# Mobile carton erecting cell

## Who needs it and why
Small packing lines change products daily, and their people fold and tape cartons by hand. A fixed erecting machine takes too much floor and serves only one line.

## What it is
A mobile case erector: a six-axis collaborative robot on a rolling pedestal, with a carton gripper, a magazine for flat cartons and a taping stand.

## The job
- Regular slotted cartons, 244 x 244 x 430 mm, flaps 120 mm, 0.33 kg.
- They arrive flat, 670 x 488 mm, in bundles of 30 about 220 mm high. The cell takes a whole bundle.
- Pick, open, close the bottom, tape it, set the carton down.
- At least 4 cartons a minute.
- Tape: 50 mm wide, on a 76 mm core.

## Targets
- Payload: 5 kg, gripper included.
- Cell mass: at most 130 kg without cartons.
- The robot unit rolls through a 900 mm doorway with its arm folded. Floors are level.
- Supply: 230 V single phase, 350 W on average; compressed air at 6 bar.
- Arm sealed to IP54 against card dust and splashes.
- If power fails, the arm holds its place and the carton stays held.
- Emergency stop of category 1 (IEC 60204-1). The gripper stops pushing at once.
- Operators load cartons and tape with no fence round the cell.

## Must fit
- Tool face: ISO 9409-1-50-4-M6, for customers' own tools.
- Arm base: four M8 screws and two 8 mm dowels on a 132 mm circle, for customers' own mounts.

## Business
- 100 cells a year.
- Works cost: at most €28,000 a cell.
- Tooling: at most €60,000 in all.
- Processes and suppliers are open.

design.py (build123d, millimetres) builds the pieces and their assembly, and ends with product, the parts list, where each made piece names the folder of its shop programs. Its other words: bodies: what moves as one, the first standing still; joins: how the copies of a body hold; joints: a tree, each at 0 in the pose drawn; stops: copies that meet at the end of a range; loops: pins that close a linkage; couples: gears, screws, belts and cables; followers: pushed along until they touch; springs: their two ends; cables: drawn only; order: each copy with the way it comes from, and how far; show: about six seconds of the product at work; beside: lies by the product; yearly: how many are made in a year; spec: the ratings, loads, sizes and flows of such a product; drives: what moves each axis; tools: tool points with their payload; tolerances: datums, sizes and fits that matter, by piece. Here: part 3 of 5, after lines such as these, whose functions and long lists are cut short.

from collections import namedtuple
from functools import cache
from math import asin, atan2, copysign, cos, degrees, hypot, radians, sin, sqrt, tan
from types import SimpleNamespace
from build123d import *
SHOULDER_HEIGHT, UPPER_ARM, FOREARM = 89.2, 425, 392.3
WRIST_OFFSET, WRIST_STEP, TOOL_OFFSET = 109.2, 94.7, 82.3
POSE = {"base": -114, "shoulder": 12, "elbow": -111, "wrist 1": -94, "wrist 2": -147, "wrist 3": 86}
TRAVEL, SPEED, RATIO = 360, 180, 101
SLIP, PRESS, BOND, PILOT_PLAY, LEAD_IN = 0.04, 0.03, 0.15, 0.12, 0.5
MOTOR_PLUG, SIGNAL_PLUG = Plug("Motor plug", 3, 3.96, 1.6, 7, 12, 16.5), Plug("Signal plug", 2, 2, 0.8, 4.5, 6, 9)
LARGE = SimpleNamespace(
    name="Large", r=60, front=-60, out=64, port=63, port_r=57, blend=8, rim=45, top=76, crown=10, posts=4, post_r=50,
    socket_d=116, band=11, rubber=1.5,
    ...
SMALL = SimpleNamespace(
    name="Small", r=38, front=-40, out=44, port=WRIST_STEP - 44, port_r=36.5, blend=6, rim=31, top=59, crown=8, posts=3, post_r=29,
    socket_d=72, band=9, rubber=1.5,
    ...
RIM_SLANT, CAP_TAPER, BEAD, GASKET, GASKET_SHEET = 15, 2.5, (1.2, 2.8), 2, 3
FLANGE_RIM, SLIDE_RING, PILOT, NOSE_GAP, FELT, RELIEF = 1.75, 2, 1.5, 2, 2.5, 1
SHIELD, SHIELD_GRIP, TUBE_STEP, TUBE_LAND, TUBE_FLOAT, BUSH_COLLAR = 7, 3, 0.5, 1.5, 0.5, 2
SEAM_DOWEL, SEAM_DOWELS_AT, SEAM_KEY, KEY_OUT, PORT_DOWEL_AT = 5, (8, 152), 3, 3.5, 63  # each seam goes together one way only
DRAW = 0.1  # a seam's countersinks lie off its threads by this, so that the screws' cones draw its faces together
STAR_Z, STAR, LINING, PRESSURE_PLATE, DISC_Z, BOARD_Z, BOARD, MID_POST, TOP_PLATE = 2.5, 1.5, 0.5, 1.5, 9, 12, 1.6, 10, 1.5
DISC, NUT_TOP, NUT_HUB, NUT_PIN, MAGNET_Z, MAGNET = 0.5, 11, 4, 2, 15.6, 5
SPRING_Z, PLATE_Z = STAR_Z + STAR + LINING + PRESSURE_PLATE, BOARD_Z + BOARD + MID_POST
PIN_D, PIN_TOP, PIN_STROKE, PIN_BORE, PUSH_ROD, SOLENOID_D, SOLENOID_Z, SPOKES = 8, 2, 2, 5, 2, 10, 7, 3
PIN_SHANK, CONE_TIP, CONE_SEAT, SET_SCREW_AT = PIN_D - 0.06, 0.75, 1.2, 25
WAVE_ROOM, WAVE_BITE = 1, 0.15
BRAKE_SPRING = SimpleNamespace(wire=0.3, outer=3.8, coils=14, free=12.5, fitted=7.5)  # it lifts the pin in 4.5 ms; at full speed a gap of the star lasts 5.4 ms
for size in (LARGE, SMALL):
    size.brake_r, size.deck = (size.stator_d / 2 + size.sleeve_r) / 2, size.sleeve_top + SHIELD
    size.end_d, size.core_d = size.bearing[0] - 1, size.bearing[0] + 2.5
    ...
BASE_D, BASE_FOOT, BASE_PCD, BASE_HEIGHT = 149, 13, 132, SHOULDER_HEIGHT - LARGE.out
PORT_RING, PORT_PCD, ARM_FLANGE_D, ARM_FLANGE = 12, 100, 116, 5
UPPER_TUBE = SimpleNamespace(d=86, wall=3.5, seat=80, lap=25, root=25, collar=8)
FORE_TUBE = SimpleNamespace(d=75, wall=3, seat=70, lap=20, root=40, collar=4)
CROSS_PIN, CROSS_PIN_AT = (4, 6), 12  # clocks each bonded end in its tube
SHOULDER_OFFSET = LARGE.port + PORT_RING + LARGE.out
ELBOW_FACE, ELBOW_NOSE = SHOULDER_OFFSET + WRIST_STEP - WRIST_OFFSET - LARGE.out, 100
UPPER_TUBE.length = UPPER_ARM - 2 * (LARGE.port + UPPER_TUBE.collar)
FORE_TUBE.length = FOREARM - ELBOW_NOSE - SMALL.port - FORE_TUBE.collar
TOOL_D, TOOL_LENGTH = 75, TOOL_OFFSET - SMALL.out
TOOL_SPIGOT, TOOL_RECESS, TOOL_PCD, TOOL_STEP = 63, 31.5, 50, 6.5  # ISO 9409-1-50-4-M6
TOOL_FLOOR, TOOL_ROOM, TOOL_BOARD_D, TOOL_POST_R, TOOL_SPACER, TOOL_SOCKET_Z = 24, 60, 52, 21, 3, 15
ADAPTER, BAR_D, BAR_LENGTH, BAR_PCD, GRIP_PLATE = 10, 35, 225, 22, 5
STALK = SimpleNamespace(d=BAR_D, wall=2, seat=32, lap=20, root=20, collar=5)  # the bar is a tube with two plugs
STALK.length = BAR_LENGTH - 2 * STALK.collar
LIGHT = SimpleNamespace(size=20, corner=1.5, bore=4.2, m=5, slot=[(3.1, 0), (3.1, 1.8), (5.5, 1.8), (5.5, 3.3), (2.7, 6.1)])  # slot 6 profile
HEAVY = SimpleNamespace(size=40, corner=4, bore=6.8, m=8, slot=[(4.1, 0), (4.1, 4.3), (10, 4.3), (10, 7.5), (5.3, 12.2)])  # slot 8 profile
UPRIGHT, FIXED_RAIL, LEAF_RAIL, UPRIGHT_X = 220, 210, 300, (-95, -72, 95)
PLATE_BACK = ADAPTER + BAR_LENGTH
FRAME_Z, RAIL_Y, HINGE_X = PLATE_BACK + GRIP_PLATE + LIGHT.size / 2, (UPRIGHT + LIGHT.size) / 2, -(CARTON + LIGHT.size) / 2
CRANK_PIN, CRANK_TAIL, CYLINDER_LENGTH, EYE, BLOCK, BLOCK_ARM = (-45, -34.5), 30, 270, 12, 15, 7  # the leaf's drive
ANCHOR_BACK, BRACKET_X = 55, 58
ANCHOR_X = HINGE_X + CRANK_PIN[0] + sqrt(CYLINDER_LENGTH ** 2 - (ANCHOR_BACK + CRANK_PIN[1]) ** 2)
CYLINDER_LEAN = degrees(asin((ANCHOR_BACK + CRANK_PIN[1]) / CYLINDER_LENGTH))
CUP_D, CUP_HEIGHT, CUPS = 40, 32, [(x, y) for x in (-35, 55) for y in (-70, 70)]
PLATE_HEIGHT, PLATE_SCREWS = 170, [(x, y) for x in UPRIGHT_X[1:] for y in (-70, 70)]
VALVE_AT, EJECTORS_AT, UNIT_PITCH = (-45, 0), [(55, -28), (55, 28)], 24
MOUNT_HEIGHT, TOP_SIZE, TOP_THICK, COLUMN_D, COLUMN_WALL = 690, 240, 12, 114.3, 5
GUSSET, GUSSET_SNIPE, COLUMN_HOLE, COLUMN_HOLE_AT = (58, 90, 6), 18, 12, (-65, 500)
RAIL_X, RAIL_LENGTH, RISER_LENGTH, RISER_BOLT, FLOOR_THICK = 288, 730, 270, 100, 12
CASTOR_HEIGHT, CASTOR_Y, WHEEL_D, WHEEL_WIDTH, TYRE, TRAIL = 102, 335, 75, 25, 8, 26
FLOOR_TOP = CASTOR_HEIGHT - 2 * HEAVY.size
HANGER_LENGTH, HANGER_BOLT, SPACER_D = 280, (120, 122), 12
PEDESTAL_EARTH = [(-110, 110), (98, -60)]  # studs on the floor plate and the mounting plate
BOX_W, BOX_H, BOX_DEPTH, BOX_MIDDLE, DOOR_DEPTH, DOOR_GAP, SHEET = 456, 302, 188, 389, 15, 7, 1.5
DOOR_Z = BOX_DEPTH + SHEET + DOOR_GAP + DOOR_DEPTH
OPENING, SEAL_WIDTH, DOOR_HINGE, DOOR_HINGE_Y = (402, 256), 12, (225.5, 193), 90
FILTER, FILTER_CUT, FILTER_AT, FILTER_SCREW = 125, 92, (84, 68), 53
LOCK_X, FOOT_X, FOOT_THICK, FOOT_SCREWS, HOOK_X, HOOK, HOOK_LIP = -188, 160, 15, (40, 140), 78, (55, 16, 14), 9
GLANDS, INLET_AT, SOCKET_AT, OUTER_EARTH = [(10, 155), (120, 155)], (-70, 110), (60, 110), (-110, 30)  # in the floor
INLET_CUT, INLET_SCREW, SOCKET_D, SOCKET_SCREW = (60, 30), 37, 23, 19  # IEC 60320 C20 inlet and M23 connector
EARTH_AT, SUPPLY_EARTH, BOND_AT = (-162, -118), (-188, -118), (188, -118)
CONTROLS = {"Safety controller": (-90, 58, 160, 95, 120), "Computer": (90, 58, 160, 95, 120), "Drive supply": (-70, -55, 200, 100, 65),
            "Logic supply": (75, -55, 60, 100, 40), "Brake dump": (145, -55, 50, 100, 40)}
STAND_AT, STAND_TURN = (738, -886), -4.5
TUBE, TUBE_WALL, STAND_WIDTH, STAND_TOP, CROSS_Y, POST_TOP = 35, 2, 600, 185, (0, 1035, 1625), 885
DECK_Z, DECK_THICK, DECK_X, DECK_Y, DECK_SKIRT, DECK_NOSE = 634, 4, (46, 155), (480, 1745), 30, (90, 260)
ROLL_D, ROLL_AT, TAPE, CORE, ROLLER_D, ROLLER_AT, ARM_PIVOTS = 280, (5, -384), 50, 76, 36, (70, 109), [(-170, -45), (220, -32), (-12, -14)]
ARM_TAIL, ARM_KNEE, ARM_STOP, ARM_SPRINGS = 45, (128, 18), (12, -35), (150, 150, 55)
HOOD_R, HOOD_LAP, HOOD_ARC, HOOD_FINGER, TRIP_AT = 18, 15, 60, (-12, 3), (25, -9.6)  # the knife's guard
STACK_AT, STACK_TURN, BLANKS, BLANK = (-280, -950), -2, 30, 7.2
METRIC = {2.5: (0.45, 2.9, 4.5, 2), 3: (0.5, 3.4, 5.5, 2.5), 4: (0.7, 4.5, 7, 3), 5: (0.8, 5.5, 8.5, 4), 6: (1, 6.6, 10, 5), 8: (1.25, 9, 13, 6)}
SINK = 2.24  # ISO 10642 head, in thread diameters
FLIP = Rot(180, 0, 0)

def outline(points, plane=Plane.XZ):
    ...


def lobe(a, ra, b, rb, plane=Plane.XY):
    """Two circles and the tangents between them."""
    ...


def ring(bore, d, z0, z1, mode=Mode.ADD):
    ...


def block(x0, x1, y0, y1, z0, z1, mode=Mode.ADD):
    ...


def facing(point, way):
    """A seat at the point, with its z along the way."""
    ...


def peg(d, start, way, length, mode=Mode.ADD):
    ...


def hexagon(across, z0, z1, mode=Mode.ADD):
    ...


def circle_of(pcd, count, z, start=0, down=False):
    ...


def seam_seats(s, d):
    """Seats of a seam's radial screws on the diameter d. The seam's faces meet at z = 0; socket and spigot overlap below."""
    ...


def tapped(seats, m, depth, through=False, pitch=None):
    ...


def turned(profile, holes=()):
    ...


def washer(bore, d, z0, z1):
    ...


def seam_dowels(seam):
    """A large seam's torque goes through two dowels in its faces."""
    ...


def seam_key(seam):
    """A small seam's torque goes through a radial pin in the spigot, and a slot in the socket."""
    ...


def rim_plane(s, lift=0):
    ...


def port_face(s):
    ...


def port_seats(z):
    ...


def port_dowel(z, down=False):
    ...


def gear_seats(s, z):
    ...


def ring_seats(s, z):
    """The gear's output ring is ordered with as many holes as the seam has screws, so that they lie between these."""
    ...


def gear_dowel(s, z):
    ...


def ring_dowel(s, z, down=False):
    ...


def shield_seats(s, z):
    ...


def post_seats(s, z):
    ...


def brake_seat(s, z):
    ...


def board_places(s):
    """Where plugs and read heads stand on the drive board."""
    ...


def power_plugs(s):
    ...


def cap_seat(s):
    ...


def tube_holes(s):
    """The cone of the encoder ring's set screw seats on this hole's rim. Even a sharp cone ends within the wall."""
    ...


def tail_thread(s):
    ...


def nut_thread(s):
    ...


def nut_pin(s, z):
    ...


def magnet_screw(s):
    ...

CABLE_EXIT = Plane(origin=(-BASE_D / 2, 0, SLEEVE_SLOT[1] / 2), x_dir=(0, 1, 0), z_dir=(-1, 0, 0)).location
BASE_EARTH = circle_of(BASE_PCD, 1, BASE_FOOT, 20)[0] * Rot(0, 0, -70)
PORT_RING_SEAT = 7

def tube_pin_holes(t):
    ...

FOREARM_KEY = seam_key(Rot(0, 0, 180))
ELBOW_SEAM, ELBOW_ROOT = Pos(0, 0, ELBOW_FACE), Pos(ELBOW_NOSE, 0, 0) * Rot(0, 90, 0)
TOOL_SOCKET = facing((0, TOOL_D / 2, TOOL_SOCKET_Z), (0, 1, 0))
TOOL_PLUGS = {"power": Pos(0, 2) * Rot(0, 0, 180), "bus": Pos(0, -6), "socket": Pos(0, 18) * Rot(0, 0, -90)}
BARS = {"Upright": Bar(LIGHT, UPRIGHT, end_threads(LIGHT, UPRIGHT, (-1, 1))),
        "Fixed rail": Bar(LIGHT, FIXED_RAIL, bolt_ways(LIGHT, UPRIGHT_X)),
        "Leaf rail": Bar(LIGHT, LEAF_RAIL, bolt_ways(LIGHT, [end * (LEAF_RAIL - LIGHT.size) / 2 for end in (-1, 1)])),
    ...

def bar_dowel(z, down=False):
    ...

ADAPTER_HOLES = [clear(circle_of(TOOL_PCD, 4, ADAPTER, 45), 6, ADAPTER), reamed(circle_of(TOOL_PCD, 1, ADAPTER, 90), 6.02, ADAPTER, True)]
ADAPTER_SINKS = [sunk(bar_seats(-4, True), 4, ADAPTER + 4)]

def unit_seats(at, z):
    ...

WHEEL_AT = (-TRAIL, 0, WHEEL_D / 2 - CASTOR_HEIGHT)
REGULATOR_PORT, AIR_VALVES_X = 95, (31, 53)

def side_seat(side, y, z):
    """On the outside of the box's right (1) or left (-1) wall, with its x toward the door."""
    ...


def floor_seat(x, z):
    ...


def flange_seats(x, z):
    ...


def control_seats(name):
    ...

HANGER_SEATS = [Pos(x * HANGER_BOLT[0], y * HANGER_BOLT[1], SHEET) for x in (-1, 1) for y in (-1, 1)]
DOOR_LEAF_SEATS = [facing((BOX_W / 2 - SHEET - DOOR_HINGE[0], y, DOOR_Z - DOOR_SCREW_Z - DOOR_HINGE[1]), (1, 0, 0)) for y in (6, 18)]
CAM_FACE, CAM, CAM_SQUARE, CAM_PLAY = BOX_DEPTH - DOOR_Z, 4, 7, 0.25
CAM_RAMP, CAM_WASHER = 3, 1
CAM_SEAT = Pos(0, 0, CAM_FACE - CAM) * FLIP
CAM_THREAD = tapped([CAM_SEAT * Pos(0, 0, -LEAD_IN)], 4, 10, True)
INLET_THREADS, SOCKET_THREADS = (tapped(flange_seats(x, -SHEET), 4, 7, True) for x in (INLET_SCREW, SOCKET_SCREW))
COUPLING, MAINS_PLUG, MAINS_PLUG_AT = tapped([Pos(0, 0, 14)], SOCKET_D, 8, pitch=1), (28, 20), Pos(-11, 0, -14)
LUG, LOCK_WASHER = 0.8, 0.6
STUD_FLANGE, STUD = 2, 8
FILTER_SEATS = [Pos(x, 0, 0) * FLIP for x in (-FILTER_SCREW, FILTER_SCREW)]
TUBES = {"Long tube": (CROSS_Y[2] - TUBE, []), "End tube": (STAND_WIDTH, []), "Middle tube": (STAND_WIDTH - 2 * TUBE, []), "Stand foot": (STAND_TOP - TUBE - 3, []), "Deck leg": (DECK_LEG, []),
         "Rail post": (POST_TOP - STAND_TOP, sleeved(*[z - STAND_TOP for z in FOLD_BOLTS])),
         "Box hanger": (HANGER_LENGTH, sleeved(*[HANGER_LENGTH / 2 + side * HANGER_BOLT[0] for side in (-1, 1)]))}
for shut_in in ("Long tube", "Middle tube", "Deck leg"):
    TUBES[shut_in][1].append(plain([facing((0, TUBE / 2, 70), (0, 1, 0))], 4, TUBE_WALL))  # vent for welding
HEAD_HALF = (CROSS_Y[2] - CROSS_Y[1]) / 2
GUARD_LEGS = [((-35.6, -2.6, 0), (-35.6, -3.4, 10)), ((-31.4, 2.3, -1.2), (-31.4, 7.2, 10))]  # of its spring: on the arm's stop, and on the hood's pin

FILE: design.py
def make_knife_guard():
    """A sprung hood over the edge. As the carton presses the arm down, a post trips the finger and turns the hood aside; it shuts again after the cut."""
    with BuildPart() as piece:
        revolve(outline([(-30.5, 2.5), (-29, 2.5), (-29, HOOD_R - 1.5), (29, HOOD_R - 1.5), (29, 2.5), (30.5, 2.5), (30.5, HOOD_R), (-30.5, HOOD_R)]), -Axis.X, HOOD_ARC)
        for x, length in ((-30.5, 1.5), (29, 4)):
            peg(5.8, (x, 0, 0), (1, 0, 0), length)
        extrude(lobe((0, 0), 3, HOOD_FINGER, 2, Plane.YZ.offset(33)), 3.8)
        peg(2, (-30.5, 5, 8), (-1, 0, 0), 3)
        peg(4.1, (-40, 0, 0), (1, 0, 0), 80, Mode.SUBTRACT)
    return piece.part


def make_guard_spring():
    with BuildPart() as piece:
        peg(6, (-36, 0, 0), (1, 0, 0), 5)
        for root, tip in GUARD_LEGS:
            peg(0.6, root, Vector(tip) - root, (Vector(tip) - root).length)
        peg(4.4, (-36, 0, 0), (1, 0, 0), 5, Mode.SUBTRACT)
    return piece.part


def make_tape_roller():
    return turned([(4.05, -29.8), (ROLLER_D / 2, -29.8, 2), (ROLLER_D / 2, 29.8, 2), (4.05, 29.8)])


def tension_spring(length):
    with BuildPart() as piece:
        ring(8, 10, 4, length - 4)
        for z in (0, length):
            peg(13, (-0.5, 0, z), (1, 0, 0), 1)
            peg(6.1, (-0.5, 0, z), (1, 0, 0), 1, Mode.SUBTRACT)
    return piece.part


def make_arm_spring():
    return tension_spring(ARM_SPRINGS[0])


def make_knife_spring():
    return tension_spring(ARM_SPRINGS[2])


def make_roll_hub():
    return turned([(6.05, -35.8), (CORE / 2 + 8, -35.8), (CORE / 2 + 8, -TAPE / 2), (CORE / 2 + PRESS / 2, -TAPE / 2), (CORE / 2 + PRESS / 2, TAPE / 2, 2), (6.05, TAPE / 2)])


def make_tape_roll():
    return washer(CORE, ROLL_D, -TAPE / 2, TAPE / 2)


def make_bar_clamp():
    """One-hand clamp, drawn tight on a post: its jaws face along x."""
    jaw = HEAVY.size / 2 - PRESS
    with BuildPart() as piece:
        block(-jaw - 25, 290, 52, 68, -3, 3)
        extrude(outline([(-jaw, -14), (-jaw, 14), (-jaw - 8, 24), (-jaw - 4, 76), (-jaw - 34, 76, 8), (-jaw - 26, -14, 8)], Plane.XY), 13, both=True)
        extrude(outline([(jaw, -14), (jaw + 26, -14, 8), (jaw + 45, 40), (jaw + 95, 44, 8), (jaw + 112, 165, 6), (jaw + 86, 168, 6), (jaw + 66, 88), (jaw + 50, 88),
                         (jaw + 48, 150, 4), (jaw + 34, 148, 4), (jaw + 26, 80), (jaw + 4, 76), (jaw + 8, 24), (jaw, 14)], Plane.XY), 13, both=True)
    return piece.part


# ======== Fasteners

def make_screw(standard, d, length):
    _, _, head, key = METRIC[d]
    dome = (0.95 if d < 6 else 0.875) * d
    crown = {"ISO4762": [(d / 2, 0), (head / 2, 0), (head / 2, d, d / 10)],
             "ISO10642": [(d / 2, (1 - SINK) * d / 2), (SINK * d / 2, 0)],
             "ISO7380": [(d / 2, 0), (dome, 0), (dome, 0.08 * d), (0.85 * dome, 0.28 * d), (0.42 * d, 0.55 * d)]}[standard]
    top = crown[-1][1]
    with BuildPart() as piece:
        revolve(outline([(0, -length), (d / 2, -length, d / 10), *crown, (0, top)]), Axis.Z)
        hexagon(key if standard == "ISO4762" else 0.62 * d, top - 0.44 * d, top, Mode.SUBTRACT)
    return piece.part


def make_nut(d):
    across, height = {4: (7, 3.2), 5: (8, 4.7), 6: (10, 5.2)}[d]
    with BuildPart() as piece:
        hexagon(across, 0, height)
        ring(0, d, 0, height, Mode.SUBTRACT)
    return piece.part


def make_locking_nut(d):
    collar, height = {4: (6.6, 5), 6: (9.4, 7)}[d]
    with BuildPart() as piece:
        add(make_nut(d))
        revolve(outline([(d / 2, 1), (collar / 2, 1), (collar / 2, height, LEAD_IN), (d / 2, height)]), Axis.Z)
    return piece.part


def make_set_screw(d, length):
    """ISO 4027, with a cone point."""
    with BuildPart() as piece:
        revolve(outline([(0, -length), (d / 2, -length, (d - CONE_TIP) / 2), (d / 2, 0), (0, 0)]), Axis.Z)
        hexagon(d / 2, -d / 2, 0, Mode.SUBTRACT)
    return piece.part


def make_dowel(d, length):
    return turned([(0, 0), (d / 2 + 0.005, 0, 0.3), (d / 2 + 0.005, length, 0.3), (0, length)])  # m6


# ======== Where each copy stands, what it moves with, and when it goes in

PIECES, PLACES, BODIES = {}, {}, {"frame": []}
JOINS, JOINTS, DRIVES, COUPLES, FOLLOWERS, SPRINGS, STOPS, LOOPS, CABLES = [], [], [], [], [], [], [], [], []
UP, DOWN, WORLD = (0, 0, 1), (0, 0, -1), Pos()
ALLOY, SHEET_ALLOY, PROFILE_ALLOY, STEEL = "aluminium 6061-T6", "aluminium 5052-H32", "aluminium 6063-T6", "mild steel S235"
JOINT_GREY, CAP_BLUE, STAND_BLUE, BOX_GREY, PEDESTAL_GREY = "#85878a paint", "#9cc0dc plastic", "#22335c paint", "#55585a paint", "#9a9c9c paint"


def point(frame, *at):
    return [round(v, 4) for v in (frame * Pos(*at)).position]


def way(frame, along=UP):
    return [round(v, 7) for v in (frame * Pos(*along)).position - frame.position]


def threads(sets, male=False):
    return [{"male": male, "d": h.thread, "pitch": h.pitch, "from": point(seat, 0, 0, 0), "to": point(seat, 0, 0, -h.thread_depth)} for h in sets if h.thread for seat in h.seats]


def made(name, material, finish, **more):
    PIECES[name] = {"folder": name.lower().replace(" ", "_"), "material": material, "finish": finish, **more}


def bought(name, sold_as, material, finish, grams, **more):
    PIECES[name] = {"bought": sold_as, "material": material, "finish": finish, "grams": grams, **more}


def copy(name, at, body="frame"):
    PLACES.setdefault(name, []).append(at)
    BODIES.setdefault(body, []).append(f"{name}-{len(PLACES[name])}")
    return BODIES[body][-1]


def join(a, b, how):
    JOINS.append([a, b, how])


def joint(name, on, moves, frame, axis=UP, kind="hinge", **more):
    JOINTS.append({"name": name, "type": kind, "on": on, "moves": moves, "at": point(frame, 0, 0, 0), "axis": way(frame, axis), **more})


class Bench:
    """The steps that build one group. Places and ways are given in its frame."""

    def __init__(self, name, frame=WORLD, body="frame"):
        self.name, self.frame, self.body, self.steps = name, frame, body, []

    def copy(self, name, at=WORLD, body=None):
        return copy(name, self.frame * at, body or self.body)

    def step(self, copies, along=UP, travel=130, **more):
        first = not any("put" in step for step in self.steps)
        self.steps.append({"put": copies, **({} if first or more else {"from": way(self.frame, along), "travel": travel}), **more})
        return copies

    def put(self, name, at=WORLD, along=UP, travel=130, body=None, **more):
        return self.step([self.copy(name, at, body)], along, travel, **more)[0]

    def each(self, name, seats, travel=60, body=None, approach=None):
        """Copies that come in along the z of their seats; approach gives, for a seat, the move that leads on to the open."""
        ways, copies = {}, [self.copy(name, seat, body) for seat in seats]
        for seat, one in zip(seats, copies):
            ways.setdefault((tuple(way(seat)), approach and tuple(approach(seat))), []).append(one)
        for (along, onward), some in ways.items():
            if onward:
                self.step(some, path=[way(self.frame, Vector(along) * travel), way(self.frame, onward)])
            else:
                self.step(some, along, travel)
        return copies

    def screws(self, standard, d, length, seats, body=None, approach=None):
        """Screws that go into metal on the arm and the gripper are set with medium thread adhesive."""
        name = f"{ {'ISO4762': 'Cap', 'ISO10642': 'Countersunk', 'ISO7380': 'Button'}[standard]} screw M{d}x{length}"
        PIECES[name] = {"bought": f"{standard} M{d}x{length}"}
        return self.each(name, seats, 40 if approach else length + 10, body, approach)

    def nuts(self, d, seats, body=None, locking=False):
        name, standard = (f"Locking nut M{d}", "ISO10511") if locking else (f"Nut M{d}", "ISO4032")
        PIECES[name] = {"bought": f"{standard} M{d}"}
        return self.each(name, seats, 20, body)

    def dowels(self, d, length, seats, into, body=None):
        PIECES[f"Dowel {d}x{length}"] = {"bought": f"ISO2338 {d}x{length}"}
        for pin in self.each(f"Dowel {d}x{length}", seats, length + 10, body):
            join(pin, into, "press")

    def take(self, other, along=UP, travel=130, **more):
        self.steps.append({"group": other.name, "steps": other.steps})
        self.step(["@" + other.name], along, travel, **more)


def cable(d, finish, *legs, bend=3.1):
    """Straight runs between corners, with bends of so many diameters. A leg is a body, its frame and corners in that frame."""
    stops = [(body, Vector(point(frame, *at))) for body, frame, *some in legs for at in some]
    through = [(*stops[0], (stops[1][1] - stops[0][1]).normalized())]
    for (_, before), (body, corner), (_, after) in zip(stops, stops[1:], stops[2:]):
        a, b = (corner - before).normalized(), (after - corner).normalized()
        lead = bend * d * tan(radians(a.get_angle(b)) / 2)
        through += [(body, corner - a * lead, a), (body, corner + b * lead, b)] if lead > 0.4 * d else [(body, corner, (a + b).normalized())]
    through.append((*stops[-1], (stops[-1][1] - stops[-2][1]).normalized()))
    through = [t for t, later in zip(through, through[1:] + [None]) if later is None or (later[1] - t[1]).dot(t[2]) > 0.2]
    CABLES.append({"d": d, "finish": finish, "through": [[body, list(at), list(along)] for body, at, along in through]})


def hose(d, finish, *legs):
    """A free curve through the points of its legs."""
    stops = [(body, Vector(point(frame, *at))) for body, frame, *some in legs for at in some]
    chords = [(b[1] - a[1]) / (b[1] - a[1]).length ** 2 for a, b in zip(stops, stops[1:])]
    ways = [(a + b).normalized() for a, b in zip(chords[:1] + chords, chords + chords[-1:])]
    CABLES.append({"d": d, "finish": finish, "through": [[body, list(at), list(along)] for (body, at), along in zip(stops, ways)]})


# ---- Pieces of the arm
for s, gear, motor, bearing, grams in ((LARGE, 25, "76 x 20, 48 V 400 W, 0.135 N m/A, 16 A peak", 6805, (520, 500, 130, 400, 150, 1, 5.3)), (SMALL, 14, "43 x 12, 48 V 90 W, 3.7 A peak", 6802, (200, 140, 35, 85, 24, 0.3, 1.5))):
    reducer = f"strain wave reducer, hat type size {gear}, {RATIO}:1, with sealed crossed roller output bearing"
    made(f"{s.name} housing", "aluminium A356", JOINT_GREY)
    made(f"{s.name} cap", "ABS", CAP_BLUE)
    made(f"{s.name} gasket", "foam", "black rubber")
    made(f"{s.name} output flange", ALLOY, "aluminium")
    made(f"{s.name} slide ring", "PTFE", "#d8dce4 plastic")
    made(f"{s.name} wire tube", "stainless steel 304", "stainless steel")
    made(f"{s.name} rotor shaft", "steel C45", "steel", threads=threads([tail_thread(s)], True))
    made(f"{s.name} thrust ring", "phosphor bronze", "bronze")
    made(f"{s.name} clutch nut", "aluminium 7075-T6", "aluminium", threads=threads([nut_thread(s)]))
    made(f"{s.name} end shield", ALLOY, "aluminium")
    made(f"{s.name} brake star", "alloy steel 42CrMo4", "steel")
    made(f"{s.name} pressure plate", "stainless spring steel 301", "stainless steel")
    made(f"{s.name} top plate", SHEET_ALLOY, "aluminium")
    made(f"{s.name} tube bearing", "acetal (POM)", "black plastic")
    made(f"{s.name} drive board", "FR4", "green")
    bought(f"{s.name} flexspline", reducer, "steel", "steel", grams[0])
    bought(f"{s.name} gear ring", reducer, "steel", "steel", grams[1], threads=threads([tapped(ring_seats(s, s.gear_face), s.m, s.ring + 1)]))
    bought(f"{s.name} wave generator", reducer, "steel", "steel", grams[2])
    bought(f"{s.name} stator", f"frameless servo motor {motor}", "steel", "copper", grams[3])
    bought(f"{s.name} magnet rotor", f"frameless servo motor {motor}", "steel", "blackened steel", grams[4])
    bought(f"{s.name} shaft seal", f"radial shaft seal {s.bearing[0]} x {s.seal[0]} x {s.seal[1]} NBR", "rubber NBR", "black rubber", 2)
    bought(f"{s.name} preload washer", f"wave spring washer for bearing {bearing}, free height {1.4 + s.wave_strip:.1f}, working height {WAVE_ROOM}", "spring steel", "blackened steel", grams[5], flexible=True)
    bought(f"{s.name} disc spring", f"flat-curve disc spring {s.disc[1]} x {s.disc[0]} x {s.disc[2]}, free height {s.disc_free}, {s.disc_force} N", "spring steel", "blackened steel", grams[6])
    bought(f"{s.name} clutch lining", f"friction washer {s.lining_d:g} x {s.end_d + 0.3:g} x {LINING}, friction 0.3", "phenolic laminate", "#5a4632 plastic", 0.1)
    bought(f"{s.name} end bush", f"slit end bush for a {s.tube_d - 2} mm bore", "PA6", "black plastic", round(s.tube_d / 70, 2))
    bought(f"{s.name} felt ring", f"felt ring for a {s.tube_d} mm shaft, {s.tube_d + 8} x {FELT}", "felt", "white fabric", 0.2)
    bought(f"{s.name} code disc", f"reflective encoder disc {s.end_d + 20} mm, self-adhesive", "aluminium", "chrome", 1)
    bought(f"{s.name} encoder ring", f"absolute encoder magnet ring on a hub, bore {s.tube_d - TUBE_STEP}", "aluminium", "black plastic", 6, threads=threads([magnet_screw(s)]))
    bought(f"{s.name} seam band", f"flat rubber sealing band {s.socket_d} x {s.band}", "rubber NBR", "black rubber", 5)
    PIECES[f"{s.name} bearing inner"] = PIECES[f"{s.name} bearing outer"] = {"bought": f"BEARING {bearing}"}
for name in ("Base", "Port ring", "Arm flange", "Upper arm tube", "Forearm tube", "Forearm end", "Tool flange"):
    made(name, ALLOY, "aluminium")
made("Elbow bend", "aluminium A356", JOINT_GREY)
made("Brake pin", "alloy steel 42CrMo4", "steel")
made("Brake spring", "spring steel", "steel")
made("Tool board", "FR4", "green")
bought("Solenoid", "tubular push solenoid 10 mm, 12 V 1.5 W to hold, 48 V for 30 ms to pull in, stroke 2", "steel", "zinc steel", 7, threads=threads([tapped([Pos(0, 0, PLATE_Z)], 3, 6)]))
bought("Solenoid plunger", PIECES["Solenoid"]["bought"], "steel", "steel", 0.7)
bought("Set screw M3x6", "cone point set screw ISO 4027 M3 x 6", "steel", "blackened steel", 0.3, threads=threads([tapped([WORLD], 3, 6 - (3 - CONE_TIP) / 2)], True))
bought("Motor plug", "keyed header and plug, 3 poles, 3.96 pitch, 13 A", "PA6", "#e8dfc0 plastic", 2)
bought("Phase plug", "keyed header and plug, 3 poles, 5.08 pitch, 20 A", "PA6", "#e8dfc0 plastic", 3)
bought("Power plug", "keyed header and plug, 2 poles, 5.7 pitch, 30 A, 62 A for 5 s", "PA6", "white plastic", 3)
bought("Wrist plug", "keyed header and plug, 2 poles, 3.0 pitch, 12 A", "PA6", "white plastic", 0.6)
bought("Board spacer", "round spacer 6 x 3.2 x 3", "brass", "nickel", 0.5)
bought("Signal plug", "keyed signal header and plug, 2 A", "PA6", "#3f9a45 plastic", 0.4)
bought("Optical head", "reflective optical encoder sensor 3.3 V", "epoxy", "black plastic", 0.1)
bought("Magnetic head", "magnetic absolute encoder sensor 3.3 V", "epoxy", "black plastic", 0.1)
for name, length in (("Long post", BOARD_Z), ("Middle post", MID_POST), ("Short post", SMALL.top_post)):
    bought(name, f"hexagonal spacer M3 x {length}, male and female", "brass", "nickel", round(0.2 * length, 1),
           threads=threads([tapped([WORLD], 3, 5)], True) + threads([tapped([Pos(0, 0, length)], 3, 5)]))
bought("Cable sleeve", "strain-relief grommet, moulded on the 8 mm arm cable", "rubber NBR", "black rubber", 2.5)
bought("Tool socket", "M8 sensor connector, 8 poles", "brass", "nickel", 5, threads=threads([tapped([WORLD], 8, 7, pitch=1)], True))
bought("Upper arm strap", "hook-and-loop strap 14 x 400", "fabric", "black fabric", 6)
bought("Forearm strap", "hook-and-loop strap 14 x 350", "fabric", "black fabric", 5)
bought("Wide strap", "hook-and-loop strap 20 x 400", "fabric", "white fabric", 8)

def key_pin(b, seats, spigot):
    b.dowels(SEAM_KEY, 8, [seat * Pos(0, 0, KEY_OUT - 8) for seat in seats], spigot)


def module(name, s, case, output, case_body, output_body, case_moves=False, tube_plug="tube power"):
    """One joint. case and output are the frames of its housing and of its output flange; tube_plug is where the pair in its wire tube plugs in."""
    rotor_body, pin_body, plunger_body, size = f"{name} rotor", f"{name} brake pin", f"{name} plunger", s.name
    turn, deck, brake = case.inverse() * output, Pos(0, 0, s.deck), brake_seat(s, s.deck)
    front, rear = (Pos(0, 0, z) for z in s.bearing_z)

    b = Bench(f"{name} joint", case, case_body)
    shell = b.put(f"{size} housing")
    b.dowels(s.m, 10, gear_dowel(s, s.bulkhead[0] + 5), shell)
    if s is LARGE:
        b.dowels(s.m, 10, [port_face(s) * seat for seat in port_dowel(-5)], shell)
    front_outer, front_inner = b.step([b.copy(f"{size} bearing outer", front), b.copy(f"{size} bearing inner", front, rotor_body)])
    join(front_outer, shell, "glue")
    windings = b.put(f"{size} stator")
    join(windings, shell, "glue")

    rotor = Bench(f"{name} rotor set", case, rotor_body)
    shaft = rotor.put(f"{size} rotor shaft")
    magnets = rotor.put(f"{size} magnet rotor", along=DOWN)
    _, rear_inner = rotor.step([rotor.copy(f"{size} bearing outer", rear, case_body), rotor.copy(f"{size} bearing inner", rear)])
    thrust_ring = rotor.put(f"{size} thrust ring", deck)  # pressed on while the shaft's nose stands on the anvil
    join(magnets, shaft, "glue")
    b.take(rotor)  # a sleeve backs the front bearing's inner ring while the shaft is pressed in
    b.put(f"{size} preload washer", rear * Pos(0, 0, s.bearing[2]))
    b.put(f"{size} end shield")
    b.screws("ISO4762", 2.5, 8, shield_seats(s, s.sleeve_top + SHIELD_GRIP))
    join(b.put(f"{size} shaft seal", Pos(0, 0, s.bulkhead[0]), DOWN), shell, "press")

    spline, gear, cam = b.step([b.copy(f"{size} flexspline"), b.copy(f"{size} gear ring", turn, output_body), b.copy(f"{size} wave generator", body=rotor_body)], DOWN)
    b.screws("ISO4762", s.m, s.gear_screw, gear_seats(s, s.bulkhead[0] - s.race))
    out = Bench(f"{name} output", output, output_body)
    flange = out.put(f"{size} output flange")
    tube = out.put(f"{size} wire tube")
    join(tube, flange, "glue")
    join(out.put(f"{size} end bush", Pos(0, 0, -s.out), DOWN), tube, "press")
    out.put(f"{size} felt ring", Pos(0, 0, s.gear_face + (NOSE_GAP - FELT) / 2))
    out.dowels(s.m, 10, ring_dowel(s, s.gear_face - 5), flange)
    if s is LARGE:
        out.dowels(SEAM_DOWEL, 10, [seat * FLIP for seat in seam_dowels(Pos(0, 0, 5 - s.out))], flange)
    else:
        key_pin(out, seam_key(Pos(0, 0, -s.out)).seats, flange)
    out.put(f"{size} slide ring", Pos(0, 0, FLANGE_RIM - s.out))
    b.take(out, DOWN)
    b.screws("ISO4762", s.m, s.flange_screw, [turn * seat for seat in ring_seats(s, -s.out)], output_body)

    spring = b.put("Brake spring", brake * Pos(0, 0, -SHIELD))
    pin = b.put("Brake pin", brake, body=pin_body)
    b.put(f"{size} clutch lining", deck * Pos(0, 0, STAR_Z - LINING), body=rotor_body)
    star = b.put(f"{size} brake star", deck * Pos(0, 0, STAR_Z), body=f"{name} brake star")
    friction = b.put(f"{size} clutch lining", deck * Pos(0, 0, STAR_Z + STAR), body=rotor_body)
    b.put(f"{size} pressure plate", deck * Pos(0, 0, SPRING_Z - PRESSURE_PLATE), body=rotor_body)
    b.put(f"{size} disc spring", deck * Pos(0, 0, SPRING_Z), body=rotor_body)
    nut = b.put(f"{size} clutch nut", deck, body=rotor_body)
    b.dowels(NUT_PIN, 6, [deck * nut_pin(s, NUT_TOP - 6)], nut, rotor_body)
    join(nut, shaft, "glue")  # set to the slip torque, and locked with thread adhesive
    join(b.put(f"{size} code disc", deck, body=rotor_body), nut, "glue")
    for tight in (front_inner, rear_inner, cam, thrust_ring):
        join(tight, shaft, "press")
    b.each("Long post", post_seats(s, s.deck))

    drive = Bench(f"{name} drive", case * deck * Pos(0, 0, BOARD_Z), case_body)
    board = drive.put(f"{size} drive board")
    fitted = {**{what: power_plugs(s)[what].name for what in ("motor", tube_plug, "port power")}, **dict.fromkeys(("tube bus", "port bus", "brake"), SIGNAL_PLUG.name),
              "optical head": "Optical head", "magnetic head": "Magnetic head"}
    for what, piece in fitted.items():
        join(drive.each(piece, [board_places(s)[what] * (FLIP if what == "optical head" else Pos(0, 0, BOARD))], 15)[0], board, "solder")
    b.take(drive)
    b.each("Middle post", post_seats(s, s.deck + BOARD_Z + BOARD))
    b.put(f"{size} encoder ring", turn * deck * Pos(0, 0, MAGNET_Z), body=output_body)
    # To drive the set screw, the output is turned until it faces away from the plugs
    b.each("Set screw M3x6", [turn * seat * Pos(0, 0, 6 - (CONE_SEAT - CONE_TIP) / 2) for seat in tube_holes(s)[0].seats], 8, output_body, lambda seat: (0, 0, 40))
    coil, plunger = b.step([b.copy("Solenoid", brake), b.copy("Solenoid plunger", brake, plunger_body)])
    top = Bench(f"{name} top plate", case * deck * Pos(0, 0, PLATE_Z), case_body)
    plate = top.put(f"{size} top plate")
    join(top.put(f"{size} tube bearing", along=DOWN), plate, "press")
    b.take(top)  # the plate finds its place on the wire tube before the posts clamp it; the tube stays clear of the rotor
    b.screws("ISO7380", 3, 6, [brake * Pos(0, 0, PLATE_Z + TOP_PLATE)])
    b.each("Middle post" if s.top_post == MID_POST else "Short post", post_seats(s, s.deck + PLATE_Z + TOP_PLATE))

    on, moves = (output_body, case_body) if case_moves else (case_body, output_body)
    joint(name, on, moves, case, range=[-TRAVEL - POSE[name], TRAVEL - POSE[name]])
    joint(f"{name} brake slip", rotor_body, f"{name} brake star", case, holds_by=[friction, star])  # the slip clutch saves the gear from the pin's blow
    joint(rotor_body, case_body, rotor_body, case)
    joint(f"{name} brake", case_body, plunger_body, case * brake, kind="slide", range=[0, PIN_STROKE])
    joint(pin_body, case_body, pin_body, case * brake, kind="slide", range=[0, PIN_STROKE])
    FOLLOWERS.append({"joint": pin_body, "between": [pin, plunger], "toward": 1})  # drawn released; the plunger only bears on the pin, which the spring lifts between the spokes
    COUPLES.append({"follows": rotor_body, "drive": name, "ratio": -RATIO if case_moves else RATIO, "between": [cam, spline if case_moves else gear], "unit": True})
    DRIVES.append({"joint": name, "by": [windings, magnets], "rated": s.rated, "peak": s.peak, "speed": SPEED, "brake": True})
    DRIVES.append({"joint": f"{name} brake", "by": [coil, plunger], "rated": 0.8, "peak": 1.5, "speed": 100})
    STOPS.extend({"joint": f"{name} brake", "at": at, "between": [plunger, coil]} for at in (0, PIN_STROKE))
    SPRINGS.append({"copy": spring, "from": [case_body, point(case * brake, 0, 0, -SHIELD)], "to": [pin_body, point(case * brake, 0, 0, BRAKE_SPRING.fitted - SHIELD)]})
    return SimpleNamespace(bench=b, s=s, case=case, output=output, case_body=case_body, output_body=output_body, tube_plug=tube_plug, socket=flange if s is LARGE else shell)


def close_seam(b, s, seam, socket, body):
    """The ring of radial screws, drawn as their cones meet the countersinks' flanks, and the band that is stretched over them."""
    b.screws("ISO10642", s.m, s.seam_screw, [seam * seat for seat in seam_seats(s, s.socket_d + 2 * DRAW)], body)
    join(b.put(f"{s.name} seam band", seam, body=body, in_place="opened"), socket, "press")  # a closed band, stretched over the seam and held by its own tension


def close_cap(b, j):
    b.put(f"{j.s.name} gasket", j.case * rim_plane(j.s, (GASKET - GASKET_SHEET) / 2).location, way(j.case), 60, j.case_body)
    b.put(f"{j.s.name} cap", j.case, way(j.case), 60, j.case_body)
    b.screws("ISO7380", 3, 6, [j.case * seat for seat in post_seats(j.s, cap_seat(j.s) + 2)], j.case_body)


def bond_tube(b, t, tube, at, ends, body):
    """The tube, at its place, is bonded on its two end pieces; a cross pin in each clocks it while the adhesive is wet."""
    for end, seat in zip(ends, tube_pin_holes(t)[0].seats):
        join(end, tube, "glue")
        b.dowels(*CROSS_PIN, [at * seat * Pos(0, 0, -CROSS_PIN[1] - 0.1)], end, body)


def earth_point(b, seat, sheet):
    """A welded stud with washer, lug and nut. Gives the lug's frame."""
    lug = seat * Pos(0, 0, STUD_FLANGE + LOCK_WASHER)
    join(sheet, b.each("Earth stud", [seat])[0], "weld")  # capacitor discharge, masked for the coat
    b.each("Lock washer", [seat * Pos(0, 0, STUD_FLANGE)])
    b.each("Earth lug", [lug])
    b.nuts(5, [lug * Pos(0, 0, LUG)])
    return b.frame * lug


# ---- Frames along the arm
MOUNT = Pos(0, 0, MOUNT_HEIGHT)
OUT1 = MOUNT * Pos(0, 0, SHOULDER_HEIGHT)
CASE1 = OUT1 * Rot(0, 0, POSE["base"])
OUT2 = CASE1 * Pos(SHOULDER_OFFSET, 0, 0) * Rot(0, 90, 0)
CASE2 = OUT2 * Rot(0, 0, 180 + POSE["shoulder"])
CASE3 = CASE2 * Pos(UPPER_ARM, 0, 0) * Rot(0, 0, 180)
OUT3 = CASE3 * Rot(0, 0, 180 + POSE["elbow"])
ELBOW = OUT3 * Pos(0, 0, -LARGE.out - ELBOW_FACE)
CASE4 = ELBOW * Pos(FOREARM, 0, 0) * Rot(0, 180, 0)
OUT4 = CASE4 * Rot(0, 0, POSE["wrist 1"])
CASE5 = OUT4 * Pos(0, 0, -WRIST_STEP) * Rot(0, -90, 0)
OUT5 = CASE5 * Rot(0, 0, POSE["wrist 2"])
CASE6 = OUT5 * Pos(0, 0, -WRIST_STEP) * Rot(0, -90, 0)
OUT6 = CASE6 * Rot(0, 0, POSE["wrist 3"])
FLANGE = OUT6 * Pos(0, 0, -SMALL.out) * FLIP
TOOL = FLANGE * Pos(0, 0, TOOL_LENGTH)
TOOL_BOARD = FLANGE * Pos(0, 0, TOOL_FLOOR - TOOL_SPACER) * Rot(0, 180, 0)
BOX = Plane(origin=(-COLUMN_D / 2 - TUBE, 0, BOX_MIDDLE), x_dir=(0, -1, 0), z_dir=(-1, 0, 0)).location
STAND = Pos(*STAND_AT) * Rot(0, 0, STAND_TURN)
HEAD = Pos(0, CROSS_Y[1] + HEAD_HALF, DECK_Z)
STACK = Pos(*STACK_AT) * Rot(0, 0, STACK_TURN)
REGULATOR = Pos(RAIL_X, -20, CASTOR_HEIGHT + HEAVY.size)


def lying(at, along, side):
    """A bar with its z along one way and its y along the other."""
    return Plane(origin=at, x_dir=Vector(side).cross(Vector(along)), z_dir=along).location


# ---- Pedestal
for name in BARS:
    made(name, PROFILE_ALLOY, "aluminium")
for name in TUBES:
    made(name, STEEL, STAND_BLUE)
for name in ("Floor plate", "Column", "Gusset", "Mounting plate", "Box hanger"):
    made(name, STEEL, PEDESTAL_GREY)
CASTOR = "swivel castor 75 mm with rubber tyre, total-lock brake and M8 stem, 80 kg"
bought("Castor stem", CASTOR, "steel", "zinc steel", 70, threads=threads([tapped([Pos(0, 0, 11)], 8, 11)], True))
bought("Castor fork", CASTOR, "steel", "zinc steel", 210)
bought("Castor wheel", CASTOR, "PA6", "#2c2c2e plastic", 55)
bought("Castor tyre", CASTOR, "rubber NR", "black rubber", 45)
bought("Castor pedal", CASTOR, "PA6", "#c8402f plastic", 30)
bought("Rail end cap", "profile end cap 40 x 40", "PA6", "black plastic", 7)
bought("Tube plug", "ribbed plug for square tube 35 x 2", "LDPE", "black plastic", 6)
AIR_UNIT = "air service unit G1/4: shut-off, filter, regulator, gauge, a normally closed soft-start dump valve and a normally open 3/2 valve, coils 12 V 2 W"
bought("Air regulator", AIR_UNIT, "aluminium", "#d9d9d6 paint", 350)
for name in ("Dump valve", "Vacuum valve"):
    bought(name, AIR_UNIT, "aluminium", "#2b2b30 plastic", 120)
for name, p, grams in (("Light slot nut", LIGHT, 3), ("Heavy slot nut", HEAVY, 16)):
    bought(name, f"slot nut M{p.m} for {p.size} mm profile", "steel", "zinc steel", grams, threads=threads([tapped([Pos(0, 0, -0.6)], p.m, p.slot[-1][1] - 1.3)]))

cell = Bench("cell")
floor_plate = cell.put("Floor plate", Pos(0, 0, FLOOR_TOP - FLOOR_THICK))
column = cell.put("Column", Pos(0, 0, FLOOR_TOP))
mounting_plate = cell.put("Mounting plate", MOUNT * Pos(0, 0, -TOP_THICK))
hangers = [cell.put("Box hanger", BOX * lying((-HANGER_LENGTH / 2, side * HANGER_BOLT[1], -TUBE / 2), (1, 0, 0), UP), (-1, 0, 0)) for side in (-1, 1)]
for welded in (floor_plate, mounting_plate, *hangers):
    join(welded, column, "weld")  # MAG fillets
for end_plate, seats in ((mounting_plate, circle_of(COLUMN_D, 4, MOUNT_HEIGHT - TOP_THICK)), (floor_plate, circle_of(COLUMN_D, 4, FLOOR_TOP, down=True))):
    for at in seats:
        gusset = cell.put("Gusset", at * Pos(0, GUSSET[2] / 2) * Rot(90, 0, 0), way(at, (1, 0, 0)))
        join(gusset, column, "weld")
        join(gusset, end_plate, "weld")
FLOOR_LUG = earth_point(cell, Pos(*PEDESTAL_EARTH[0], FLOOR_TOP) * Rot(0, 0, 180), floor_plate)
MOUNT_LUG = earth_point(cell, MOUNT * Pos(*PEDESTAL_EARTH[1]) * Rot(0, 0, 90), mounting_plate)
for x in (-RAIL_X, RAIL_X):
    cell.put("Riser", lying((x, 0, FLOOR_TOP + HEAVY.size), (0, 1, 0), UP))
    for y in (-RISER_BOLT, RISER_BOLT):  # two screws in the lower slot, for a docking bracket
        seat = Plane(origin=(x + copysign(HEAVY.size / 2, x), y, FLOOR_TOP + HEAVY.size / 2), x_dir=(0, y, 0), z_dir=(x, 0, 0)).location
        cell.put("Heavy slot nut", seat, way(seat, (1, 0, 0)), 60)
        cell.screws("ISO7380", 8, 10, [seat])
    rail = cell.put("Castor rail", lying((x, 0, CASTOR_HEIGHT + HEAVY.size / 2), (0, 1, 0), UP))
    if x > 0:
        cell.step([cell.copy("Heavy slot nut", REGULATOR * Pos(0, y) * Rot(0, 0, 90)) for y in (-38, 38)], (0, -1, 0), 420)
        cell.step([cell.copy("Air regulator", REGULATOR), *[cell.copy(name, REGULATOR * Pos(at, 0, REGULATOR_PORT)) for name, at in zip(("Vacuum valve", "Dump valve"), AIR_VALVES_X)]])
        cell.screws("ISO4762", 8, 16, [REGULATOR * Pos(0, y, 5) for y in (-38, 38)])
    cell.screws("ISO4762", 8, 120, [Pos(x, y, CASTOR_HEIGHT + HEAVY.size - HEAVY.slot[-1][1]) for y in (-RISER_BOLT, RISER_BOLT)])
    for side in (-1, 1):
        top = Pos(x, side * CASTOR_Y, CASTOR_HEIGHT)
        axle = top * Pos(*WHEEL_AT) * Rot(90, 0, 0)
        fork, wheel = (f"{part} {len(PLACES.get('Castor stem', [])) + 1}" for part in ("castor", "wheel"))
        cell.put("Heavy slot nut", top * FLIP * Rot(0, 0, 90), (0, side, 0), 60)
        parts = cell.step([cell.copy("Castor stem", top), cell.copy("Castor fork", top, fork), cell.copy("Castor pedal", top, fork), cell.copy("Castor wheel", axle, wheel), cell.copy("Castor tyre", axle, wheel)], DOWN, 30)
        joint(fork, "frame", fork, top, holds_by=parts[:2])
        joint(wheel, fork, wheel, axle, holds_by=[parts[1], parts[3]])
        join(cell.each("Rail end cap", [facing((x, side * RAIL_LENGTH / 2, CASTOR_HEIGHT + HEAVY.size / 2), (0, side, 0))])[0], rail, "press")  # its peg is ribbed

# ---- Control box
for name in ("Box shell", "Box frame", "Box door", "Pendant hook"):
    made(name, "steel DC01", BOX_GREY)
made("Box foot", SHEET_ALLOY, "black paint")
made("Name plate", SHEET_ALLOY, "aluminium")
bought("Door seal", "self-adhesive soft foam door seal 12 x 23, ASTM D1056 grade 0", "foam", "black rubber", 35)
bought("Door hinge pin", "concealed cabinet hinge, weld-on", "steel", "blackened steel", 12)
bought("Door hinge leaf", "concealed cabinet hinge, weld-on", "steel", "blackened steel", 12, threads=threads([tapped(DOOR_LEAF_SEATS, 3, 4)]))
bought("Lock housing", "quarter-turn cam lock M16 for a double-bit key", "zinc", "black paint", 22, threads=threads([tapped([WORLD], 16, 18, pitch=1.5)], True))
bought("Lock insert", "quarter-turn cam lock M16 for a double-bit key", "zinc", "black paint", 18, threads=threads([CAM_THREAD]))
bought("Lock cam", "ramped cam for a quarter-turn lock, square 7", "steel", "zinc steel", 9)
bought("Cam washer", "large washer ISO 7093, 4.3 x 12 x 1", "steel", "zinc steel", 0.8)
bought("Mains inlet", "mains inlet IEC 60320 C20, 250 V, with two-pole rocker switch and 16 A fuse", "PA6", "black plastic", 80, threads=threads([INLET_THREADS]))
bought("Mains plug", "mains cord connector IEC 60320 C19, 250 V 16 A, with earth", "PVC", "black plastic", 40)
bought("Arm socket", "M23 panel socket, 2 poles 30 A, 62 A for 5 s, and 2 signal poles", "zinc", "nickel", 70, threads=threads([SOCKET_THREADS]) + threads([COUPLING], True))
bought("Arm plug", "M23 cable plug, 2 poles 30 A, 62 A for 5 s, and 2 signal poles", "zinc", "nickel", 90, threads=threads([COUPLING]))
bought("Panel nut", "lock nut M16 x 1.5", "brass", "nickel", 6, threads=threads([tapped([Pos(0, 0, 4)], 16, 4, pitch=1.5)]))
bought("Earth stud", "flanged weld-on earth stud M5 x 8", "steel", "copper", 3.3, threads=threads([tapped([Pos(0, 0, STUD_FLANGE + STUD)], 5, STUD)], True))
bought("Teach pendant", "teach pendant 12 V 10 W, with 12 inch touch screen and two-channel emergency stop button", "ABS", "#4a4d52 plastic", 1500)
bought("Stop button", PIECES["Teach pendant"]["bought"], "PA6", "#c0281e plastic", 12)
bought("Filter fan", "filter fan 125 mm, 12 V 3 W", "ABS", "#2b2b30 plastic", 220, threads=threads([tapped(FILTER_SEATS, 4, 8)]))
bought("Earth lug", "crimp ring lug M5 for the earth wire", "copper", "nickel", 1.5)
bought("Lock washer", "serrated lock washer M5", "steel", "zinc steel", 0.25)
bought("Tube spacer", "round spacer 12 x 6.4 x 33", "steel", "zinc steel", 21)
PIECES["Cable gland"] = {"bought": "GLAND M16"}
for name, sold_as, grams in (("Safety controller", "safety controller 12 V with two-channel stop inputs, 48 V 63 A contactors with a 0.5 s off-delay, valve outputs, RS-485 port, pendant port and I/O terminals", 1300),
                             ("Computer", "industrial computer 12 V 40 W", 1400), ("Drive supply", "enclosed power supply 100-240 V to 48 V 1000 W, 3000 W for 5 s, fused", 1900),
                             ("Logic supply", "enclosed power supply 100-240 V to 12 V 75 W, fused", 350), ("Brake dump", "braking chopper with resistor 48 V 100 W", 350)):
    bought(name, sold_as, "aluminium", "aluminium", grams, threads=threads([tapped(control_seats(name), 4, 8)]))

box = Bench("control box", BOX)
INSIDE = Pos(0, 0, -SHEET) * FLIP


def by_the_door(seat):
    return 0, 0, BOX_DEPTH


box_shell = box.put("Box shell")
box_frame = box.put("Box frame", Pos(0, 0, BOX_DEPTH))
join(box_frame, box_shell, "weld")  # TIG stitches
door_hinges = [Pos(DOOR_HINGE[0], y, DOOR_HINGE[1]) for y in (-DOOR_HINGE_Y, DOOR_HINGE_Y)]
for at in door_hinges:
    join(box.step([box.copy("Door hinge pin", at), box.copy("Door hinge leaf", at, "door")])[0], box_frame, "weld")
for side in (-1, 1):
    box.each("Filter fan", [side_seat(side, *FILTER_AT)])
    box.screws("ISO7380", 4, 8, [side_seat(side, *FILTER_AT) * Pos(x, 0) * INSIDE for x in (-FILTER_SCREW, FILTER_SCREW)], approach=by_the_door)
    box.put("Box foot", Pos(side * FOOT_X + FOOT_THICK / 2, -BOX_H / 2) * Rot(0, -90, 0), (0, -1, 0))
    box.screws("ISO7380", 5, 10, [floor_seat(side * FOOT_X, z) * INSIDE for z in FOOT_SCREWS], approach=by_the_door)
box.each("Cable gland", [floor_seat(*at) for at in GLANDS])
box.each("Panel nut", [floor_seat(*at) * INSIDE for at in GLANDS], 40, approach=by_the_door)
EARTH_LUG = earth_point(box, Pos(*EARTH_AT, SHEET), box_shell)
SUPPLY_LUG = earth_point(box, Pos(*SUPPLY_EARTH, SHEET) * Rot(0, 0, 90), box_shell)
OUTER_LUG = earth_point(box, floor_seat(*OUTER_EARTH) * Rot(0, 0, 90), box_shell)
BOND_LUG = earth_point(box, Pos(*BOND_AT, SHEET) * Rot(0, 0, 90), box_shell)
for name, (x, y, *_) in CONTROLS.items():
    box.put(name, Pos(x, y, SHEET), travel=220)
    box.screws("ISO7380", 4, 8, [Pos(x, y) * seat for seat in control_seats(name)])
for name, at, x in (("Mains inlet", INLET_AT, INLET_SCREW), ("Arm socket", SOCKET_AT, SOCKET_SCREW)):
    box.step([box.copy(name, floor_seat(*at))], path=[way(BOX, (0, 45, 0)), way(BOX, by_the_door(at))])
    box.screws("ISO7380", 4, 8, [floor_seat(*at) * seat for seat in flange_seats(x, 0)])
join(box.put("Door seal", Pos(0, 0, BOX_DEPTH + SHEET)), box_frame, "glue")
cell.each("Tube spacer", [BOX * seat * Pos(0, 0, -SHEET) for seat in HANGER_SEATS])
cell.take(box, (-1, 0, 0), 300)
cell.screws("ISO4762", 6, 45, [BOX * seat for seat in HANGER_SEATS])
cell.nuts(6, [BOX * seat * Pos(0, 0, -SHEET - TUBE) * FLIP for seat in HANGER_SEATS], locking=True)
INLET, ARM_SOCKET = BOX * floor_seat(*INLET_AT), BOX * floor_seat(*SOCKET_AT)
join(cell.each("Mains plug", [INLET * MAINS_PLUG_AT], 30)[0], "Mains inlet-1", "press")
cell.each("Arm plug", [ARM_SOCKET], 30)

door = Bench("box door", BOX * Pos(0, 0, DOOR_Z), "door")
door_leaf = door.put("Box door", FLIP)
for hook in door.each("Pendant hook", [Pos(side * HOOK_X, -8) for side in (-1, 1)]):
    join(hook, door_leaf, "weld")  # spot welds
join(door.put("Name plate", Pos(0, 42)), door_leaf, "glue")
DOOR_LUG = earth_point(door, Pos(BOND_AT[0], 0) * INSIDE * Rot(0, 0, 90), door_leaf)
lock = door.step([door.copy("Lock housing", Pos(LOCK_X, 0)), door.copy("Lock insert", Pos(LOCK_X, 0), "lock")])
door.each("Panel nut", [Pos(LOCK_X, 0) * INSIDE])
door.put("Lock cam", Pos(LOCK_X, 0, CAM_FACE - CAM), DOWN, body="lock")
door.each("Cam washer", [Pos(LOCK_X, 0) * CAM_SEAT], body="lock")
door.screws("ISO7380", 4, 10, [Pos(LOCK_X, 0) * CAM_SEAT * Pos(0, 0, CAM_WASHER)], "lock")
cell.take(door, path=[way(BOX, (10, 0, 0)), way(BOX, (0, 0, 60))])
cell.screws("ISO7380", 3, 6, [BOX * at * seat * Pos(0, 0, SHEET) for at in door_hinges for seat in DOOR_LEAF_SEATS], "door")
joint("door", "frame", "door", BOX * door_hinges[0], (0, 1, 0), range=[0, 90], after={"lock": 90}, holds_by="hand")
joint("lock", "door", "lock", door.frame * Pos(LOCK_X, 0), range=[0, 90], holds_by=lock)

# ---- Arm, from the base out
j1 = module("base", LARGE, CASE1, OUT1, "shoulder link", "frame", True)
j2 = module("shoulder", LARGE, CASE2, OUT2, "upper arm", "shoulder link", True)
j3 = module("elbow", LARGE, CASE3, OUT3, "upper arm", "forearm", tube_plug="wrist power")  # the wrists' thin pair starts behind the board's 8 A fuse
j4 = module("wrist 1", SMALL, CASE4, OUT4, "forearm", "first wrist")
j5 = module("wrist 2", SMALL, CASE5, OUT5, "first wrist", "second wrist")
j6 = module("wrist 3", SMALL, CASE6, OUT6, "second wrist", "hand")

cell.dowels(8, 20, [MOUNT * seat for seat in circle_of(BASE_PCD, 2, -TOP_THICK, 90)], mounting_plate)
cell.put("Cable sleeve", MOUNT * CABLE_EXIT)
base = cell.put("Base", MOUNT)
cell.screws("ISO7380", 8, 25, [MOUNT * seat for seat in circle_of(BASE_PCD, 4, BASE_FOOT, 45)])
BASE_LUG = MOUNT * BASE_EARTH * Pos(0, 0, LOCK_WASHER)
cell.each("Lock washer", [MOUNT * BASE_EARTH])
cell.each("Earth lug", [BASE_LUG])
cell.screws("ISO7380", 5, 10, [BASE_LUG * Pos(0, 0, LUG)])
j1.bench.each("Port ring", [port_face(LARGE)])
j1.bench.screws("ISO4762", 4, 16, [port_face(LARGE) * seat for seat in port_seats(PORT_RING_SEAT)])
arm_flanges = []
for j in (j2, j3):  # the flanges are bolted on before the tube is bonded between them, so that a straight driver reaches their screws
    arm_flanges += j.bench.each("Arm flange", [port_face(LARGE)])
    j.bench.screws("ISO4762", 4, 12, [port_face(LARGE) * seat for seat in port_seats(ARM_FLANGE)])
j1.bench.take(j2.bench, (1, 0, 0))
close_seam(j1.bench, LARGE, port_face(LARGE) * Pos(0, 0, PORT_RING), j2.socket, "shoulder link")
cell.take(j1.bench)
close_seam(cell, LARGE, OUT1 * Pos(0, 0, -LARGE.out), j1.socket, "frame")
UPPER_AT, FORE_AT = CASE2 * port_face(LARGE) * Pos(0, 0, UPPER_TUBE.collar), ELBOW * ELBOW_ROOT
upper_tube = cell.put("Upper arm tube", UPPER_AT, way(UPPER_AT), body="upper arm")
cell.take(j3.bench, way(UPPER_AT))
bond_tube(cell, UPPER_TUBE, upper_tube, UPPER_AT, arm_flanges, "upper arm")
fore = Bench("forearm link", FORE_AT, "forearm")
FORE_END = Pos(0, 0, FORE_TUBE.length + FORE_TUBE.collar) * FLIP
elbow_bend, fore_tube, fore_end = fore.put("Elbow bend", ELBOW_ROOT.inverse()), fore.put("Forearm tube"), fore.put("Forearm end", FORE_END)
bond_tube(fore, FORE_TUBE, fore_tube, WORLD, (elbow_bend, fore_end), "forearm")
key_pin(fore, [FORE_END * seat for seat in FOREARM_KEY.seats], fore_end)
cell.take(fore, way(ELBOW, DOWN))
close_seam(cell, LARGE, ELBOW * ELBOW_SEAM, j3.socket, "forearm")
for j in (j4, j5, j6):
    cell.take(j.bench, way(j.case, (-1, 0, 0)))
    close_seam(cell, SMALL, j.case * port_face(SMALL), j.socket, j.case_body)

tool_end = Bench("tool end", FLANGE, "hand")
tool_flange = tool_end.put("Tool flange")
tool_end.each("Tool socket", [TOOL_SOCKET])
tool_end.each("Board spacer", circle_of(2 * TOOL_POST_R, 2, TOOL_FLOOR, down=True))
tool_io = Bench("tool electronics", TOOL_BOARD, "hand")
tool_board = tool_io.put("Tool board")
for what, at in TOOL_PLUGS.items():
    join(tool_io.put("Wrist plug" if what == "power" else "Signal plug", at * Pos(0, 0, BOARD)), tool_board, "solder")
tool_end.take(tool_io, DOWN)
tool_end.screws("ISO7380", 3, 10, circle_of(2 * TOOL_POST_R, 2, TOOL_FLOOR - TOOL_SPACER - BOARD, down=True))
tool_end.dowels(6, 14, circle_of(TOOL_PCD, 1, TOOL_LENGTH - 6, 90), tool_flange)
cell.take(tool_end, way(FLANGE))
close_seam(cell, SMALL, FLANGE * FLIP, tool_flange, "hand")
for j in (j1, j2, j3, j4, j5, j6):
    close_cap(cell, j)

# ---- Gripper
for name in ("Adapter plate", "Extension bar", "Bar plug", "Cup plate", "Hinge block", "Crank", "Cylinder bracket"):
    made(name, ALLOY, "aluminium")
made("Hinge pin", "stainless steel 304", "stainless steel")
made("Finger strip", "acetal (POM)", "black plastic")
CYLINDER = "pneumatic cylinder ISO 6432, bore 12, stroke 80, double acting, with rod eye and end switches"
bought("Cylinder barrel", CYLINDER, "aluminium", "aluminium", 68)
bought("Cylinder rod", CYLINDER, "stainless steel", "stainless steel", 57)
bought("Shoulder screw", "shoulder screw ISO 7379 6 x 12, M5", "steel", "blackened steel", 6, threads=threads([tapped([WORLD], 5, 9.5)], True))
bought("Hinge bush", "flanged polymer plain bearing 10 x 12 x 8", "acetal (POM)", "#3a3a3a plastic", 0.6)
bought("Suction cup", "bellows suction cup 40 mm with M10 x 1 stem", "rubber NBR", "black rubber", 9)
bought("Cup stem", PIECES["Suction cup"]["bought"], "aluminium", "aluminium", 6, threads=threads([tapped([WORLD], 10, GRIP_PLATE, pitch=1)], True))
UNIT_THREADS = threads([tapped([seat * FLIP for seat in unit_seats((0, 0), 0)], 4, 9)])
bought("Valve block", "5/3 solenoid valve, vented in the middle, with throttles, on a manifold that also feeds the ejectors, 24 V 2 W", "aluminium", "#2b2b30 plastic", 170, threads=UNIT_THREADS)
bought("Ejector", "vacuum ejector with silencer and vacuum switch 24 V", "PA6", "black plastic", 45, threads=UNIT_THREADS)
bought("Carton", "regular slotted carton 244 x 244 x 430", "card", "#c39c6b paint", 68, prop=True)
bought("Carton side", PIECES["Carton"]["bought"], "card", "#c39c6b paint", 67, prop=True)
bought("Carton flap", PIECES["Carton"]["bought"], "card", "#c39c6b paint", 15, prop=True)
bought("Blank stack", "bundle of 30 flat cartons", "card", "#c9a471 paint", 9900, prop=True)


def on_rail(side, x, z=FRAME_Z, lift=0):
    """A seat on the outer face of the top (1) or bottom (-1) rail."""
    return Plane(origin=(x, side * (RAIL_Y + LIGHT.size / 2 + lift), z), x_dir=(1, 0, 0), z_dir=(0, side, 0)).location


def flat_on_rail(side, x):
    """A flat piece on that face, with its y ahead."""
    return Pos(x, side * (RAIL_Y + (LIGHT.size + GRIP_PLATE) / 2) + GRIP_PLATE / 2, FRAME_Z) * Rot(90, 0, 0)


def cylinder_eye(side):
    """A cylinder's rear eye, with x along its rod and y toward the wrist."""
    return Pos(ANCHOR_X, side * (RAIL_Y + (LIGHT.size - EYE) / 2), FRAME_Z - ANCHOR_BACK) * Rot(90, 0, 180 - CYLINDER_LEAN)


stalk = Bench("stalk", TOOL, "hand")

STALK_AT, STALK_ENDS = Pos(0, 0, ADAPTER + STALK.collar), (Pos(0, 0, ADAPTER), Pos(0, 0, PLATE_BACK) * FLIP)
stalk_tube = stalk.put("Extension bar", STALK_AT)
bar_plugs = [stalk.put("Bar plug", at, way(at, DOWN)) for at in STALK_ENDS]
bond_tube(stalk, STALK, stalk_tube, STALK_AT, bar_plugs, "hand")
for at, bar_plug in zip(STALK_ENDS, bar_plugs):
    stalk.dowels(4, 10, [at * seat for seat in bar_dowel(5, True)], bar_plug)
stalk.put("Adapter plate", along=DOWN)
stalk.screws("ISO10642", 4, 25, ADAPTER_SINKS[0].seats)
cell.take(stalk, way(TOOL))
cell.screws("ISO4762", 6, 16, [TOOL * seat for seat in ADAPTER_HOLES[0].seats], "hand")

LEAF_END = FRAME_Z + LEAF_RAIL - LIGHT.size
leaf = Bench("swinging leaf", TOOL, "leaf")
leaf.put("Upright", lying((HINGE_X, 0, LEAF_END), (0, 1, 0), UP))
for side in (-1, 1):
    leaf.put("Leaf rail", lying((HINGE_X, side * RAIL_Y, (FRAME_Z + LEAF_END) / 2), UP, (0, side, 0)), (0, side, 0))
    leaf.screws("ISO4762", 5, 25, [on_rail(side, HINGE_X, LEAF_END, -LIGHT.slot[-1][1])])
    leaf.put("Light slot nut", on_rail(side, HINGE_X, FRAME_Z + CRANK_TAIL) * Rot(0, 0, 90), DOWN)
    leaf.put("Crank", flat_on_rail(side, HINGE_X), (0, side, 0))
    leaf.screws("ISO7380", 5, 10, [on_rail(side, HINGE_X, FRAME_Z + CRANK_TAIL, GRIP_PLATE)])
leaf.put("Upright", lying((HINGE_X, 0, FRAME_Z), (0, 1, 0), UP), (1, 0, 0))

grip = Bench("gripper", TOOL, "hand")
grip.put("Cup plate", Pos(0, 0, PLATE_BACK))
for x in UPRIGHT_X[1:]:
    grip.put("Upright", lying((x, 0, FRAME_Z), (0, 1, 0), UP))
for x, y in PLATE_SCREWS:
    grip.put("Light slot nut", Pos(x, y, PLATE_BACK + GRIP_PLATE) * FLIP * Rot(0, 0, 90), (0, y / abs(y), 0))
grip.screws("ISO7380", 5, 10, [Pos(x, y, PLATE_BACK) * FLIP for x, y in PLATE_SCREWS])
for name, at in (("Valve block", VALVE_AT), *[("Ejector", at) for at in EJECTORS_AT]):
    grip.each(name, [Pos(*at, PLATE_BACK) * FLIP])
    grip.screws("ISO4762", 4, 12, unit_seats(at, PLATE_BACK + GRIP_PLATE))
for x, y in CUPS:
    grip.step([grip.copy(name, Pos(x, y, PLATE_BACK + GRIP_PLATE)) for name in ("Cup stem", "Suction cup")])
